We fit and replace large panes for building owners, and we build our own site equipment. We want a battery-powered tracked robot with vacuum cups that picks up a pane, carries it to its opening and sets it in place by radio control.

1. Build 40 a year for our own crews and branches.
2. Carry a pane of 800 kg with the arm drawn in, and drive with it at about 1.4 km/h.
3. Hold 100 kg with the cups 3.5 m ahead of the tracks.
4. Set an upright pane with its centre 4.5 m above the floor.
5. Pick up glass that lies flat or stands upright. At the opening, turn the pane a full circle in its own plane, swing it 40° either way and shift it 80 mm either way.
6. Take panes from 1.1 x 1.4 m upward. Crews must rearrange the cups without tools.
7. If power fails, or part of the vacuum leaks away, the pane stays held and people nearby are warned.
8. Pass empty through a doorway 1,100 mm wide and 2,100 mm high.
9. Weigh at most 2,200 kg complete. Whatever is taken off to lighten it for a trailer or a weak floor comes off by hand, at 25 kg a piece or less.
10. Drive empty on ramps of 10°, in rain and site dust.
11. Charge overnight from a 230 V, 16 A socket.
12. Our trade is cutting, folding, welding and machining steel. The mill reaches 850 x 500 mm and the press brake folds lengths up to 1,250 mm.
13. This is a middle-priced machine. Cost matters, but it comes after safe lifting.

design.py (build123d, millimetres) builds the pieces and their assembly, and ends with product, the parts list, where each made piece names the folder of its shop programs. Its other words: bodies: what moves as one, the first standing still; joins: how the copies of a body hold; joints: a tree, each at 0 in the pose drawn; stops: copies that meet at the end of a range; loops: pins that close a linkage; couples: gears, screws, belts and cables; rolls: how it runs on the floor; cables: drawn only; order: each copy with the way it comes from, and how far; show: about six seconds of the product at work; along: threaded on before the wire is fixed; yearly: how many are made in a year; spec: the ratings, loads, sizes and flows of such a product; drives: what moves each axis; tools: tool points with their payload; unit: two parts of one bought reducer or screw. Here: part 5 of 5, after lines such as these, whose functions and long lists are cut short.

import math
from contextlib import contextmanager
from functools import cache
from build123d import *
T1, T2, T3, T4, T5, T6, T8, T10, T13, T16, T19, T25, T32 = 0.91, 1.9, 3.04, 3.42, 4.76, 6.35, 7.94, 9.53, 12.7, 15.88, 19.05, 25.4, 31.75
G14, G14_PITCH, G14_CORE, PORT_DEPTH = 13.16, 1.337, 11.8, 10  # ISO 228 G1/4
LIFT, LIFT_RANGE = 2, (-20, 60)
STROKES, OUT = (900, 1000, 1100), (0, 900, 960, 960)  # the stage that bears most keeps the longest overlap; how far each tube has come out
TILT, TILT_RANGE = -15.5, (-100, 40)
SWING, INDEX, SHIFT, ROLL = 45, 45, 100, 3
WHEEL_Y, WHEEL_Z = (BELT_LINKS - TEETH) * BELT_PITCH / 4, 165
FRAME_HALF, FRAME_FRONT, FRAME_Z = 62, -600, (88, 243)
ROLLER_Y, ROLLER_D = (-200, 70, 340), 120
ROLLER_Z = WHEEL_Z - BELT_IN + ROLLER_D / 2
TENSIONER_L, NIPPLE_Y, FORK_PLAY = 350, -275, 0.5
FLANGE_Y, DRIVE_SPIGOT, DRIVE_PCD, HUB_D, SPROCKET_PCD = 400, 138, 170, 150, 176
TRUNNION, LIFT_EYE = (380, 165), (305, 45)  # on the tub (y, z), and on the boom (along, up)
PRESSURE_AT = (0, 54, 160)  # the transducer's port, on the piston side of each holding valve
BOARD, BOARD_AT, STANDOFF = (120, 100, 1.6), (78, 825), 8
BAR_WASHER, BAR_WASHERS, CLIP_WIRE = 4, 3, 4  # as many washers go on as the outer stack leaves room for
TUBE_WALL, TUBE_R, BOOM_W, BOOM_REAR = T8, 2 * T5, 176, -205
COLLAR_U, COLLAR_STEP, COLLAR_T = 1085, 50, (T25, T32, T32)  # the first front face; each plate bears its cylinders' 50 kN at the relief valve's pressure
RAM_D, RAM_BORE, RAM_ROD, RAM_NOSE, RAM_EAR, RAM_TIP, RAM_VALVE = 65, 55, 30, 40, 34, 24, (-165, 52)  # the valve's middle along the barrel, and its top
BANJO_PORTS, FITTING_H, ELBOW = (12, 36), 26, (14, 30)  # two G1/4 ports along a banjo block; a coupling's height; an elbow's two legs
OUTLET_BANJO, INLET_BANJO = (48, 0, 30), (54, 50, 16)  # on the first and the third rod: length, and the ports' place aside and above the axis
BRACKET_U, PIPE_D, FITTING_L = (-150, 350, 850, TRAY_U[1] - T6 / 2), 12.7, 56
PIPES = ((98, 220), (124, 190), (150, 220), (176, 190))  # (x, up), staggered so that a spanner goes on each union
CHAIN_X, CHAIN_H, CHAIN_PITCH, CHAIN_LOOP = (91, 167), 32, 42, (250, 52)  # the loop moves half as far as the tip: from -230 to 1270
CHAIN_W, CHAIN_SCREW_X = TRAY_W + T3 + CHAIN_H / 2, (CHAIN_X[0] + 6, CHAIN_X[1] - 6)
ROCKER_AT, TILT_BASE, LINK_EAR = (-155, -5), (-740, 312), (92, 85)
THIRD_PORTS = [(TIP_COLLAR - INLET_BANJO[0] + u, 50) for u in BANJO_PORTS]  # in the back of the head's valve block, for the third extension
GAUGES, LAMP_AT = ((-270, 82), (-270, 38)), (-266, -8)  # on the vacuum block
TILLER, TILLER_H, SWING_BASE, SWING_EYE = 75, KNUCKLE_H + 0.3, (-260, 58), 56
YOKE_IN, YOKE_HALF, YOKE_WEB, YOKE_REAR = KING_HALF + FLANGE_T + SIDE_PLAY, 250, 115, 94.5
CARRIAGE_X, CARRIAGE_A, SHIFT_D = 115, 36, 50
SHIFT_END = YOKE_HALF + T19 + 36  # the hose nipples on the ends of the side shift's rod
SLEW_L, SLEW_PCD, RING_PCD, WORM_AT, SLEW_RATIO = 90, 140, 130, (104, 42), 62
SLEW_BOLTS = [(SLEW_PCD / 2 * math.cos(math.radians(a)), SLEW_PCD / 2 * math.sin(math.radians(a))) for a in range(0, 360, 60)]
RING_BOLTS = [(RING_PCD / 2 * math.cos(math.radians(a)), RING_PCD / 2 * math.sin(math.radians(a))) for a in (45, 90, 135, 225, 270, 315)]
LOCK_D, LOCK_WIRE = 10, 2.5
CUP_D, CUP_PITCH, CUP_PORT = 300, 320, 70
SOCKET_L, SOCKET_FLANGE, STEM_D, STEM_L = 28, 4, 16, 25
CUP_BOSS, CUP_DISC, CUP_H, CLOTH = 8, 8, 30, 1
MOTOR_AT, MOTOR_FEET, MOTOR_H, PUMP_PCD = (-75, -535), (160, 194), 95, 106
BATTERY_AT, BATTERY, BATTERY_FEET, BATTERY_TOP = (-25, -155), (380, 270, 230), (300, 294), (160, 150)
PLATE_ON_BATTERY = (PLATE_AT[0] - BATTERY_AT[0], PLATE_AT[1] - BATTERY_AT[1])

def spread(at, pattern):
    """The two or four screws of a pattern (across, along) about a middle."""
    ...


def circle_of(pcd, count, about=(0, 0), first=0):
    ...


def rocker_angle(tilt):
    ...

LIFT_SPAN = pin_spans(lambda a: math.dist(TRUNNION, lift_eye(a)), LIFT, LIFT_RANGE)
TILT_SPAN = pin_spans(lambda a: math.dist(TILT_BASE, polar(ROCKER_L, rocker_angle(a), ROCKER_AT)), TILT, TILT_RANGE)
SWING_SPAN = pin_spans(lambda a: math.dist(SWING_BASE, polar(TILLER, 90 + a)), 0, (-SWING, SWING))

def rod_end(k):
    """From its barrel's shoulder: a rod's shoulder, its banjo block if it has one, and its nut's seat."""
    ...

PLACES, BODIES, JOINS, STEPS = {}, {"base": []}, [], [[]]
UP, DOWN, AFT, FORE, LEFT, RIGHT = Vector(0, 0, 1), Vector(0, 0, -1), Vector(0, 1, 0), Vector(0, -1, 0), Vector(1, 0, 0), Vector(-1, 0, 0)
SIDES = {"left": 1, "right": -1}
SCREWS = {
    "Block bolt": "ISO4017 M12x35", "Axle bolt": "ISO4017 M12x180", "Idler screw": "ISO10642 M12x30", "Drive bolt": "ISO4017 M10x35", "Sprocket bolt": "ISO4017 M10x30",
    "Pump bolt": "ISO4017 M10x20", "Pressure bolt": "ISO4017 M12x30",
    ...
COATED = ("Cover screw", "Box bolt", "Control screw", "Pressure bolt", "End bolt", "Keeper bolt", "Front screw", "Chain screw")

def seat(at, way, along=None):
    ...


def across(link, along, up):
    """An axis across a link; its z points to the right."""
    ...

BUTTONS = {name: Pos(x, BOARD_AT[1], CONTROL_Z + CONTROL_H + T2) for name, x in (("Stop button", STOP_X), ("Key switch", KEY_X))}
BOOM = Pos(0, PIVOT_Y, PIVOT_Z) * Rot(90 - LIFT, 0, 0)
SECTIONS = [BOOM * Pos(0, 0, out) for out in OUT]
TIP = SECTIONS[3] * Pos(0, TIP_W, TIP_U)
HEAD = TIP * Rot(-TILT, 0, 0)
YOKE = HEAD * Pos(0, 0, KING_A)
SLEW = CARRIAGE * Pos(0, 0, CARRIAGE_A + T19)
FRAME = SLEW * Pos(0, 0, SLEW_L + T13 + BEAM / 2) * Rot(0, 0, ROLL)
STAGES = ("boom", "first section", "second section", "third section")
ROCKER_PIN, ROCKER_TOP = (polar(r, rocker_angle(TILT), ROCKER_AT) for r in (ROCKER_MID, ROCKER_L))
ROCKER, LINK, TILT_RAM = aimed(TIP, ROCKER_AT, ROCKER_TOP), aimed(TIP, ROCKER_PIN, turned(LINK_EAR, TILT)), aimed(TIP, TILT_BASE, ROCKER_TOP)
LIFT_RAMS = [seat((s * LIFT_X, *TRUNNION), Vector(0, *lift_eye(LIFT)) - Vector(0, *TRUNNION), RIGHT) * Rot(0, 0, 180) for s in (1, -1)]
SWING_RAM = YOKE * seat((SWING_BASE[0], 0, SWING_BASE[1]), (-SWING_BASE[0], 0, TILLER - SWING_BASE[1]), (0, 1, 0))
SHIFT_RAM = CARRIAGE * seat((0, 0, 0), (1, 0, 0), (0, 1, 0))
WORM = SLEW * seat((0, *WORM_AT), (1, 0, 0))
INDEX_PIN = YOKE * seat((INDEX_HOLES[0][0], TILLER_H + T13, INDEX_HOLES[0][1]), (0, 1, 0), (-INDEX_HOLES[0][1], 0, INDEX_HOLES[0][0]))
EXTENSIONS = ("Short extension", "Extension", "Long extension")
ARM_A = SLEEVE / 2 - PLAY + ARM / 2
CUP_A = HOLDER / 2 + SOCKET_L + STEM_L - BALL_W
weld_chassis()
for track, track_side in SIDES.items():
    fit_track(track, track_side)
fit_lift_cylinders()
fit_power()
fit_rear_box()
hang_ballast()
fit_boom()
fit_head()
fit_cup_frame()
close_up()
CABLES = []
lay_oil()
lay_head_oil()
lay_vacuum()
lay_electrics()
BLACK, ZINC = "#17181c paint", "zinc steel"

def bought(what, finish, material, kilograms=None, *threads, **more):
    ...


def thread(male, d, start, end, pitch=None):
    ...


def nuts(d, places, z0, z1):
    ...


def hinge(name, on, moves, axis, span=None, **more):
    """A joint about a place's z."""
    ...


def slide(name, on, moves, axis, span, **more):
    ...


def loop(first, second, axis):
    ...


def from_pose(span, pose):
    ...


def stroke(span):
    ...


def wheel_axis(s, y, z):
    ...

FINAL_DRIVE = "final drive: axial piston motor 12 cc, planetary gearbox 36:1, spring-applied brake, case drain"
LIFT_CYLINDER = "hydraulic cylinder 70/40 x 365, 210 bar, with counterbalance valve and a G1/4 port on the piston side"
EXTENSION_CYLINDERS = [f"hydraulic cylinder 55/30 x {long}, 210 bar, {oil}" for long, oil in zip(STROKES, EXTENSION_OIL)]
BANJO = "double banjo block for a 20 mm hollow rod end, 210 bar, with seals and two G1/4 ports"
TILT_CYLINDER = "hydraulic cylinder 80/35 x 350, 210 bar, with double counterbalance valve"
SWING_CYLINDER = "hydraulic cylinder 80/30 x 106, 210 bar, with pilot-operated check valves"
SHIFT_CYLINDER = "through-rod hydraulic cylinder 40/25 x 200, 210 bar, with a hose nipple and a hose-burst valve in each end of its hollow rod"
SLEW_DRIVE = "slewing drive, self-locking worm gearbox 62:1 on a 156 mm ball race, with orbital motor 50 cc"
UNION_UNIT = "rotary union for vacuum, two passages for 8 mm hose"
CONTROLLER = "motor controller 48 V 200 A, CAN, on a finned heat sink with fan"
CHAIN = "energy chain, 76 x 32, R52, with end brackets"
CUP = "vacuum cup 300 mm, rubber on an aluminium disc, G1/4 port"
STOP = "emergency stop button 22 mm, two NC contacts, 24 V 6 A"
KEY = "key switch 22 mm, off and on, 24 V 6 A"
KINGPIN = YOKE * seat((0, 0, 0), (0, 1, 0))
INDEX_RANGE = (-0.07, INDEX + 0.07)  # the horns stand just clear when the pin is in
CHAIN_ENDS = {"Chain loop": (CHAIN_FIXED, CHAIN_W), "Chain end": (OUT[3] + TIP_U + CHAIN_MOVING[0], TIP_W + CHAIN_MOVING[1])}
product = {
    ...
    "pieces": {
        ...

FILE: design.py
        **{name: {"bought": what + " with thread lock" * (name in COATED)} for name, what in SCREWS.items()},
        "Bearing outer ring": {"bought": "BEARING 6205"},
        "Bearing inner ring": {"bought": "BEARING 6205"},
        "Wheel seal": bought("shaft seal DIN 3760 AS 32x52x7, with dust lip; the wheel is packed with grease behind it", "black rubber", "rubber NBR"),
        "Blanking plug": bought("blanking plug for a 28 mm hole", "black plastic", "LDPE"),
        "Trunnion washer": bought("washer for pins ISO 8738 40", ZINC, "steel"),
        "Spring pin": bought("slotted spring pin ISO 8752 8x56", "blackened steel", "spring steel"),
        "Bar washer": bought("washer ISO 7089 27", ZINC, "steel"),
        "Lock pin": bought("ring-headed pin 10 x 80, with a hole for its clip", ZINC, "steel"),
        "Index pin": bought("ball-lock pin 25 x 192, ground 0.04 under size", "steel", "stainless steel"),
        **{name: bought(f"spring clip DIN 11024 {wire}", ZINC, "spring steel", flexible=True) for name, wire in (("Lock clip", LOCK_WIRE), ("Bar clip", CLIP_WIRE))},
        **{name: bought("spherical plain bearing GE 16, 16x30x14", "steel", "steel") for name in ("Ball outer ring", "Ball inner ring")},
        "Tensioner": bought("grease track tensioner, 40 mm stroke, with recoil spring", ZINC, "steel", 2.5, thread(True, 20, (0, 0, 0), (0, 0, -T19)), thread(True, 20, (0, 0, 35 - TENSIONER_L), (0, 0, -TENSIONER_L))),
        "Rod nut": {"bought": "ISO4032 M20"},
        "Rod washer": {"bought": "ISO7089 M20"},
        "Stop nut": {"bought": "ISO7040 M8"},
        "Cable clamp": bought("cable clamp for six cables to 11 mm", "black plastic", "PA6"),
        "Hose clamp": bought("twin clamp for two 13 mm hoses", "black plastic", "PA6"),
        "Line clip": bought("hose clip for three 8 mm lines", "black plastic", "PA6"),
        "Grease nipple": bought("grease nipple DIN 71412 A M6", ZINC, "steel", None, thread(True, 6, (0, 0, 0), (0, 0, -5.5))),
        "Earth lug": bought("earth terminal M6: ring lug with toothed washer", "brass", "brass"),
        "Barrel nut": bought("lock nut KM8, M40x1.5", ZINC, "steel", None, thread(False, RAM_NOSE, (0, 0, 0), (0, 0, 9), 1.5)),
        "Shift nut": bought("lock nut KM10, M50x1.5", ZINC, "steel", None, thread(False, SHIFT_D, (0, 0, 0), (0, 0, 11), 1.5)),
        "Weld nut": bought("weld nut DIN 929 M10", BLACK, "mild steel S235", None, *nuts(10, [(0, 0)], 0, 8)),
        "Axle nut": bought("weld nut DIN 929 M12", BLACK, "mild steel S235", None, *nuts(12, [(0, 0)], 0, 10)),
        "Wire eye": bought("eye bolt M6x13", ZINC, "steel", None, thread(True, 6, (0, 0, 0), (0, 0, -13))),
        "Cup stem": bought("shoulder screw ISO 7379 16x25, M12", ZINC, "steel", None, thread(True, 12, (0, 0, -STEM_L), (0, 0, -STEM_L - 16))),
        "Clamp lever": bought("adjustable clamp lever M10x25 with dog point", BLACK, "zinc", 0.15, thread(True, 10, (0, 0, 0), (0, 0, -20))),
        "Board spacer": bought("hexagon spacer M3x8, male and female", "brass", "brass", None, thread(True, 3, (0, 0, 0), (0, 0, -6)), *nuts(3, [(0, 0)], STANDOFF, STANDOFF - 6)),
        "Arm plug": bought("ribbed plug for 50.8 square tube", "black plastic", "LDPE"),
        "Beam plug": bought("ribbed plug for 63.5 square tube", "black plastic", "LDPE"),
        "Hood washer": bought("large washer ISO 7093 M6", ZINC, "steel"),
        "Shelf grommet": bought("oblong cable grommet 26 x 84", "black rubber", "rubber EPDM"),
        "Lid grommet": bought("oblong cable grommet 26 x 58, with a raised collar", "black rubber", "rubber EPDM"),
        "Beam grommet": bought("grommet sleeve for a 25 mm hole", "black rubber", "rubber EPDM"),
        "Pipe union": bought("flareless union SAE J514 for 1/2 inch tube", ZINC, "steel"),
        "Quick coupling": bought("quick coupling G1/4 for 6 and 8 mm hose", "nickel", "brass", None, thread(True, G14, (0, 0, 0), (0, 0, -6), G14_PITCH)),
        "Cup elbow": bought("swivel elbow G1/4 for 6 mm hose", "nickel", "brass", None, thread(True, G14, (0, 0, 0), (0, 0, -6), G14_PITCH)),
        "Cup disc": bought(CUP, "aluminium", "aluminium", None, *nuts(12, [(0, 0)], 0, 19), thread(False, G14, (-CUP_PORT, 0, CUP_BOSS), (-CUP_PORT, 0, CUP_BOSS + CUP_DISC), G14_PITCH)),
        "Cup pad": bought(CUP, "#6a6f76 rubber", "rubber EPDM"),
        "Rubber track": bought("rubber track belt 180 x 72 x 42 with steel cores", "#232326 rubber", "rubber", 32),
        "Travel motor": bought(FINAL_DRIVE, BLACK, "cast iron", 15, *nuts(10, circle_of(DRIVE_PCD, 6), 0, 16)),
        "Travel hub": bought(FINAL_DRIVE, BLACK, "cast iron", 9, *nuts(10, circle_of(SPROCKET_PCD, 6), FRAME_HALF - T19 / 2, FRAME_HALF - T19 / 2 - 14)),
        "Lift barrel": bought(LIFT_CYLINDER, BLACK, "steel", 7.5, thread(False, G14, PRESSURE_AT, (*PRESSURE_AT[:2], PRESSURE_AT[2] - 14), G14_PITCH)),
        "Lift rod": bought(LIFT_CYLINDER, "chrome", "steel", 5.9),
        "Lift rod head": bought(LIFT_CYLINDER, BLACK, "steel", 3.8),
        "Pressure sensor": bought("pressure transducer 0 to 250 bar, 5 V, G1/4, with M12 plug", "steel", "stainless steel", 0.07, thread(True, G14, (0, 0, 0), (0, 0, -12), G14_PITCH)),
        **{f"{name} barrel": bought(EXTENSION_CYLINDERS[k], BLACK, "steel", 2.3 + 0.0074 * STROKES[k], thread(True, RAM_NOSE, (0, 0, 0), (0, 0, COLLAR_T[k] + 11), 1.5)) for k, name in enumerate(EXTENSIONS)},
        **{f"{name} rod": bought(EXTENSION_CYLINDERS[k], "chrome", "steel", 1.1 + 0.0047 * STROKES[k], thread(True, 20, *[(0, 0, rod_end(k)[2] + z) for z in (-5, RAM_TIP)])) for k, name in enumerate(EXTENSIONS)},
        **{name: bought(what, ZINC, "steel", None, *[thread(False, G14, (aside, top, z), (aside, top - PORT_DEPTH - 3, z), G14_PITCH) for z in BANJO_PORTS])
           for name, what, (_, aside, top) in (("Outlet banjo", BANJO, OUTLET_BANJO), ("Inlet banjo", BANJO + ", and a double holding valve", INLET_BANJO))},
        **{name: bought(f"{what} ISO 8434-1, G1/4, 315 bar", ZINC, "steel", None, thread(True, G14, (0, 0, 0), (0, 0, -PORT_DEPTH), G14_PITCH))
           for name, what in (("Stud coupling", "straight stud coupling"), ("Stud elbow", "adjustable stud elbow"))},
        "Tilt barrel": bought(TILT_CYLINDER, BLACK, "steel", 11.5),
        "Tilt rod": bought(TILT_CYLINDER, "chrome", "steel", 5.8),
        "Swing barrel": bought(SWING_CYLINDER, BLACK, "steel", 5.6),
        "Swing rod": bought(SWING_CYLINDER, "chrome", "steel", 3.6),
        "Shift barrel": bought(SHIFT_CYLINDER, BLACK, "steel", 2, thread(True, SHIFT_D, (0, 0, CARRIAGE_X + T19 - 3), (0, 0, CARRIAGE_X + T19 + 11), 1.5)),
        "Shift rod": bought(SHIFT_CYLINDER, "chrome", "steel", 2, *[thread(True, 20, (0, 0, s * (YOKE_HALF - 2)), (0, 0, s * (SHIFT_END - 14))) for s in (1, -1)]),
        "Slew housing": bought(SLEW_DRIVE, BLACK, "cast iron", 13, *nuts(12, SLEW_BOLTS, 0, 20)),
        "Slew ring": bought(SLEW_DRIVE, BLACK, "steel", 8.5, *nuts(12, RING_BOLTS, SLEW_L, SLEW_L - 22)),
        "Slew motor": bought(SLEW_DRIVE, BLACK, "cast iron", 4.5),
        "Slew worm": bought(SLEW_DRIVE, "steel", "steel", 2.5),
        "Union body": bought(UNION_UNIT, "aluminium", "aluminium", 0.25),
        "Union shaft": bought(UNION_UNIT, "steel", "stainless steel", 0.35),
        **{name: bought(CHAIN, "#1b1b1d plastic", "PA6", None, *[thread(False, 6, (x, w - CHAIN_H / 2, u), (x, w + CHAIN_H / 2, u)) for x in CHAIN_SCREW_X]) for name, (u, w) in CHAIN_ENDS.items()},
        "Pump motor": bought("AC pump motor 48 V 4 kW, 1500 to 3000 rpm, SAE A flange", "#3c4a5a paint", "steel", 26, *[thread(False, 10, (130, s * PUMP_PCD / 2, MOTOR_H), (115, s * PUMP_PCD / 2, MOTOR_H)) for s in (1, -1)]),
        "Gear pump": bought("hydraulic gear pump 8 cc, 210 bar", "aluminium", "aluminium", 3),
        "Battery": bought("LiFePO4 battery 48 V 105 Ah, 200 A, with BMS and thermistors", "#2d5fa3 paint", "steel", 46, *nuts(6, spread(PLATE_ON_BATTERY, BATTERY_TOP), BATTERY[2], BATTERY[2] - 12)),
        "Inverter": bought(CONTROLLER, "aluminium", "aluminium", 2.3),
        "Inverter fan": bought(CONTROLLER, "black plastic", "PA6", 0.15),
        "Contactor": bought("main contactor 200 A, coil 24 V", "black plastic", "PA6", 0.5),
        "Fuse holder": bought("fuse holder with 150 A fuse, 80 V", "black plastic", "PA6", 0.2),
        "Charger fuse": bought("fuse holder with 30 A fuse, 80 V", "black plastic", "PA6", 0.2),
        "Converter fuse": bought("fuse holder with 15 A fuse, 80 V", "black plastic", "PA6", 0.2),
        "Converter": bought("DC converter 48 V to 24 V, 20 A, fused", "aluminium", "aluminium", 0.4),
        "Charger": bought("battery charger 230 V to 58 V, 20 A, with mains fuse", "aluminium", "aluminium", 3.5),
        "Charging inlet": bought("appliance inlet 230 V 16 A with cap, IP67", "#2456a6 plastic", "PA6", 0.1),
        "Isolator": bought("battery isolator switch 80 V 250 A", "#c0281e plastic", "PA6", 0.3),
        "Receiver": bought("radio receiver 24 V 3 W, CAN, with an enabling relay that two held buttons close", "#d9a514 plastic", "ABS", 0.6),
        "Valve bank": bought("proportional valve bank 24 V, CAN, with 210 bar relief valve, pressure sensor and emergency levers", "#4a4d52 paint", "aluminium", 15),
        "Head valves": bought("proportional valve block 24 V, CAN, five functions, with pilot-operated check valves for the side shift", ZINC, "aluminium", 3.1, *[thread(False, G14, (*at, 0), (*at, -PORT_DEPTH - 3), G14_PITCH) for at in THIRD_PORTS]),
        "Vacuum pump": bought("piston vacuum pump 24 V 80 W, 32 L/min", "aluminium", "aluminium", 1.9),
        "Vacuum valves": bought("two-circuit vacuum block 24 V, with check valve, release valve, filter, gauge and transducer in each", "aluminium", "aluminium", 1.4, thread(False, 20, (*LAMP_AT, 46), (*LAMP_AT, 30), 1.5)),
        "Warning lamp": bought("green and red beacon with 100 dB sounder, 5 V 0.3 A, with its own standby battery, M20 stud", "#d9731a plastic", "PC", 0.2, thread(True, 20, (0, 0, 0), (0, 0, -12), 1.5)),
        "Vacuum vessel": bought("vacuum reserve tank, two chambers, each with a check valve at its pump's port", BLACK, "steel", 2.2),
        "Return filter": bought("tank-top return filter, 10 micron, 30 L/min", "aluminium", "aluminium", 0.9),
        "Breather": bought("filler breather with dipstick", "black plastic", "PA6", 0.2),
        "Suction elbow": bought("flanged suction pipe with strainer, for 19 mm hose", ZINC, "steel", 0.7),
        "Drain tee": bought("flanged drain pipe with two nipples for 10 mm hose", ZINC, "steel", 0.25),
        "Angle sensor": bought("inclinometer 24 V, CAN", "black plastic", "aluminium", 0.15),
        "Length sensor": bought("draw-wire sensor 3.5 m, 24 V, CAN", "black plastic", "aluminium", 0.5),
        "Stop button": bought(STOP, "#c0281e plastic", "PA6", 0.06, thread(True, 22, (0, 0, 0), (0, 0, -48), 1)),
        "Key switch": bought(KEY, "#9aa0a6 plastic", "PA6", 0.06, thread(True, 22, (0, 0, 0), (0, 0, -40), 1)),
        **{f"{name} nut": bought(what, "black plastic", "PA6", None, thread(False, 22, (0, 0, 0), (0, 0, 6), 1)) for name, what in zip(BUTTONS, (STOP, KEY))},
    },
    "bodies": BODIES,
    "joins": JOINS,
    "joints": [
        *[hinge(f"{name} track", "base", f"{name} sprocket", wheel_axis(s, WHEEL_Y, WHEEL_Z)) for name, s in SIDES.items()],
        *[hinge(f"{name} idler", "base", f"{name} idler", wheel_axis(s, -WHEEL_Y, WHEEL_Z)) for name, s in SIDES.items()],
        *[hinge(f"{name} roller {k}", "base", f"{name} roller {k}", wheel_axis(s, y, ROLLER_Z)) for name, s in SIDES.items() for k, y in enumerate(ROLLER_Y, 1)],
        hinge("lift", "base", "boom", across(BOOM, 0, 0), from_pose(LIFT_RANGE, LIFT)),
        hinge("lift barrels", "base", "lift barrels", seat((0, *TRUNNION), RIGHT), (-12, 3)),
        slide("lift stroke", "lift barrels", "lift rods", LIFT_RAMS[0], stroke(LIFT_SPAN)),
        # One valve drives the first two stages, which sequence valves send out in turn. The third has a valve in the head's block, and the controller sends it out last and in first; here each has a joint of its own
        *[slide(f"extension {k + 1}", STAGES[k], STAGES[k + 1], SECTIONS[k] * Pos(0, BOOM_W, COLLAR_U), from_pose((0, long), OUT[k + 1] - OUT[k])) for k, long in enumerate(STROKES)],
        hinge("tilt", STAGES[3], "knuckle", across(TIP, 0, 0), from_pose(TILT_RANGE, TILT)),
        hinge("rocker", STAGES[3], "rocker", across(TIP, *ROCKER_AT), from_pose(map(rocker_angle, TILT_RANGE), rocker_angle(TILT))),
        hinge("link", "rocker", "link", across(LINK, 0, 0), (-40, 40)),
        hinge("tilt barrel", STAGES[3], "tilt barrel", across(TIP, *TILT_BASE), (-9, 3)),
        slide("tilt stroke", "tilt barrel", "tilt rod", TILT_RAM, stroke(TILT_SPAN)),
        # For transport the index pin is drawn, the head is pushed round and pinned again: with the cylinder's swing the frame then lies along the machine's left side
        slide("index pin", "tiller", "index pin", INDEX_PIN, (0, 210), comes_out=True),
        hinge("swing index", "knuckle", "tiller", KINGPIN, INDEX_RANGE, after={"index pin": 210}, holds_by=["Index pin-1", "Knuckle deck-1"]),
        hinge("swing", "tiller", "yoke", KINGPIN, (-SWING, SWING), after={"swing index": 0}),
        hinge("swing barrel", "yoke", "swing barrel", SWING_RAM * Rot(0, 90, 0), (-1, 6)),
        slide("swing stroke", "swing barrel", "swing rod", SWING_RAM, stroke(SWING_SPAN)),
        slide("side shift", "yoke", "carriage", SHIFT_RAM, (-SHIFT, SHIFT)),
        hinge("rotation", "carriage", "cup frame", SLEW),
        hinge("worm", "carriage", "worm", WORM),
    ],
    "stops": [{"joint": "swing index", "at": at, "between": ["Tiller-1", "Knuckle face-1"]} for at in INDEX_RANGE],
    "loops": [
        loop("lift rods", "boom", across(BOOM, *LIFT_EYE)),
        loop("link", "knuckle", across(HEAD, *LINK_EAR)),
        loop("tilt rod", "rocker", across(TIP, *ROCKER_TOP)),
        loop("swing rod", "tiller", YOKE * seat((0, 0, TILLER), (0, 1, 0))),
    ],
    "couples": [
        {"follows": "worm", "drive": "rotation", "ratio": SLEW_RATIO, "between": ["Slew worm-1", "Slew ring-1"], "unit": True},
        *[{"follows": f"{name} idler", "drive": f"{name} track", "between": [f"Idler disc-{n}", f"Sprocket-{n}"], "belt": f"Rubber track-{n}"} for n, name in enumerate(SIDES, 1)],
        *[{"follows": f"{name} roller {k}", "drive": f"{name} track", "between": [f"Roller-{3 * n - 3 + k}", f"Sprocket-{n}"], "belt": f"Rubber track-{n}"} for n, name in enumerate(SIDES, 1) for k in (1, 2, 3)],
    ],

    # The pump gives 12 L/min at 180 bar, and 24 L/min at half that for travel at 1.4 km/h. Rated is at 180 bar, peak at the relief valve's 210 bar.
    #   lift: 42000 level, 21500 at 60 degrees; tilt: 13100 level, 8100 at -60; swing: 5800 in the middle, 4000 at the ends; an extension pushes 42800 and pulls 30000
    "drives": [
        *[{"joint": f"{name} track", "by": [f"Travel motor-{n}", f"Travel hub-{n}"], "rated": 900, "peak": 1050, "speed": 160, "brake": True} for n, name in enumerate(SIDES, 1)],
        {"joint": "lift", "by": ["Lift barrel-1", "Lift rod-1"], "rated": 42000, "peak": 49000, "speed": 3, "brake": True},
        *[{"joint": f"extension {k}", "by": [f"{name} barrel-1", f"{name} rod-1"], "rated": 30000, "peak": 35000, "speed": 80, "brake": True} for k, name in enumerate(EXTENSIONS, 1)],
        {"joint": "tilt", "by": ["Tilt barrel-1", "Tilt rod-1"], "rated": 8100, "peak": 9400, "speed": 5, "brake": True},
        {"joint": "swing", "by": ["Swing barrel-1", "Swing rod-1"], "rated": 4000, "peak": 4700, "speed": 5, "brake": True},
        {"joint": "side shift", "by": ["Shift barrel-1", "Shift rod-1"], "rated": 13000, "peak": 16000, "speed": 15, "brake": True},
        {"joint": "rotation", "by": ["Slew motor-1", "Slew worm-1"], "rated": 2200, "peak": 3300, "speed": 9, "brake": True},
    ],
    # The payload is that with the boom in; it falls with outreach
    # The limiter weighs the boom by the oil shut in under the lift's pistons, and stops every move that adds moment. Without the added arm ends it refuses panes over 400 kg.
    # With all ballast hung, the boom in and no load, it stands on 13 degrees up to 35 degrees of lift, and on 5 at full lift. Above 35 the controller blocks travel, and on a slope it stops the lift there.
    "tools": [{"on": "Beam-1", "at": list((FRAME * Pos(0, 0, ARM_A + CUP_A + CUP_H)).position), "payload_kg": 800}],
    "rolls": {"along": [0, -1, 0], "wheels": [[f"{name} track", f"Sprocket-{n}"] for n, name in enumerate(SIDES, 1)]},
    # 48 V, 150 A: battery, fuse, isolator, contactor, inverter, and three phases to the pump motor, in 35 mm2. The charger (230 V, 6 A) feeds the battery through a 30 A fuse of its own; the inlet's earth goes to a lug on the box's floor.
    # 24 V, 12 A: converter behind the isolator and a 15 A fuse, in 4 mm2, to the control board. There each vacuum pump (3.3 A), the stop rail, the boom's lead and the electronics have a fuse of their own.
    # The stop button, or the key switch, opens the rail that feeds the contactor coil (0.5 A), both oil valve blocks and the release; the vacuum pumps, their transducers and the alarms stay powered.
    # To let go of a pane, the stop rail, the receiver's enabling relay and that circuit's own MOSFET must all conduct (0.4 A a circuit); the board reads each of them back.
    # CAN with 24 V: inverter and battery monitor; valve bank (tracks, lift, first two extensions); the chassis inclinometer; radio receiver; and along the boom the inclinometer, the draw-wire sensor and the head's valves (with the third extension).
    # 5 V and analogue inputs: two lift pressure transducers, and two vacuum transducers by an eight-core lead to the tip. That lead also holds the lamp quiet: if vacuum or power fails, it flashes and sounds from its own battery.
    # Each cylinder's holding valve, and each travel drive's spring brake, opens on its own oil pressure.
    "cables": CABLES,
    "order": STEPS[0],
    "show": [
        {"move": {"lift": -8, "tilt": -68}, "seconds": 1.5},
        {"move": {"lift": 8, "tilt": 0, "extension 1": -500, "extension 2": OUT[1] - OUT[2]}, "seconds": 1.5},
        {"move": {"roll": 600, "rotation": 90}, "seconds": 1.5},
        {"move": {"lift": 28, "tilt": -14, "extension 1": 0, "extension 2": 200, "extension 3": 200}, "seconds": 1.5},
        {"move": {"swing": 20, "swing index": 0, "side shift": 90}, "seconds": 1},
    ],
    "spec": {
        "grams": 1750000, "volts": 48, "watts": 4000,
        "flows": [{"of": "oil", "bar": 210, "bore": 8, **{end: list((BOOM * Pos(*PIPES[2], u)).position) for end, u in (("in", BRACKET_U[0]), ("out", BRACKET_U[2]))}}],
    },
}
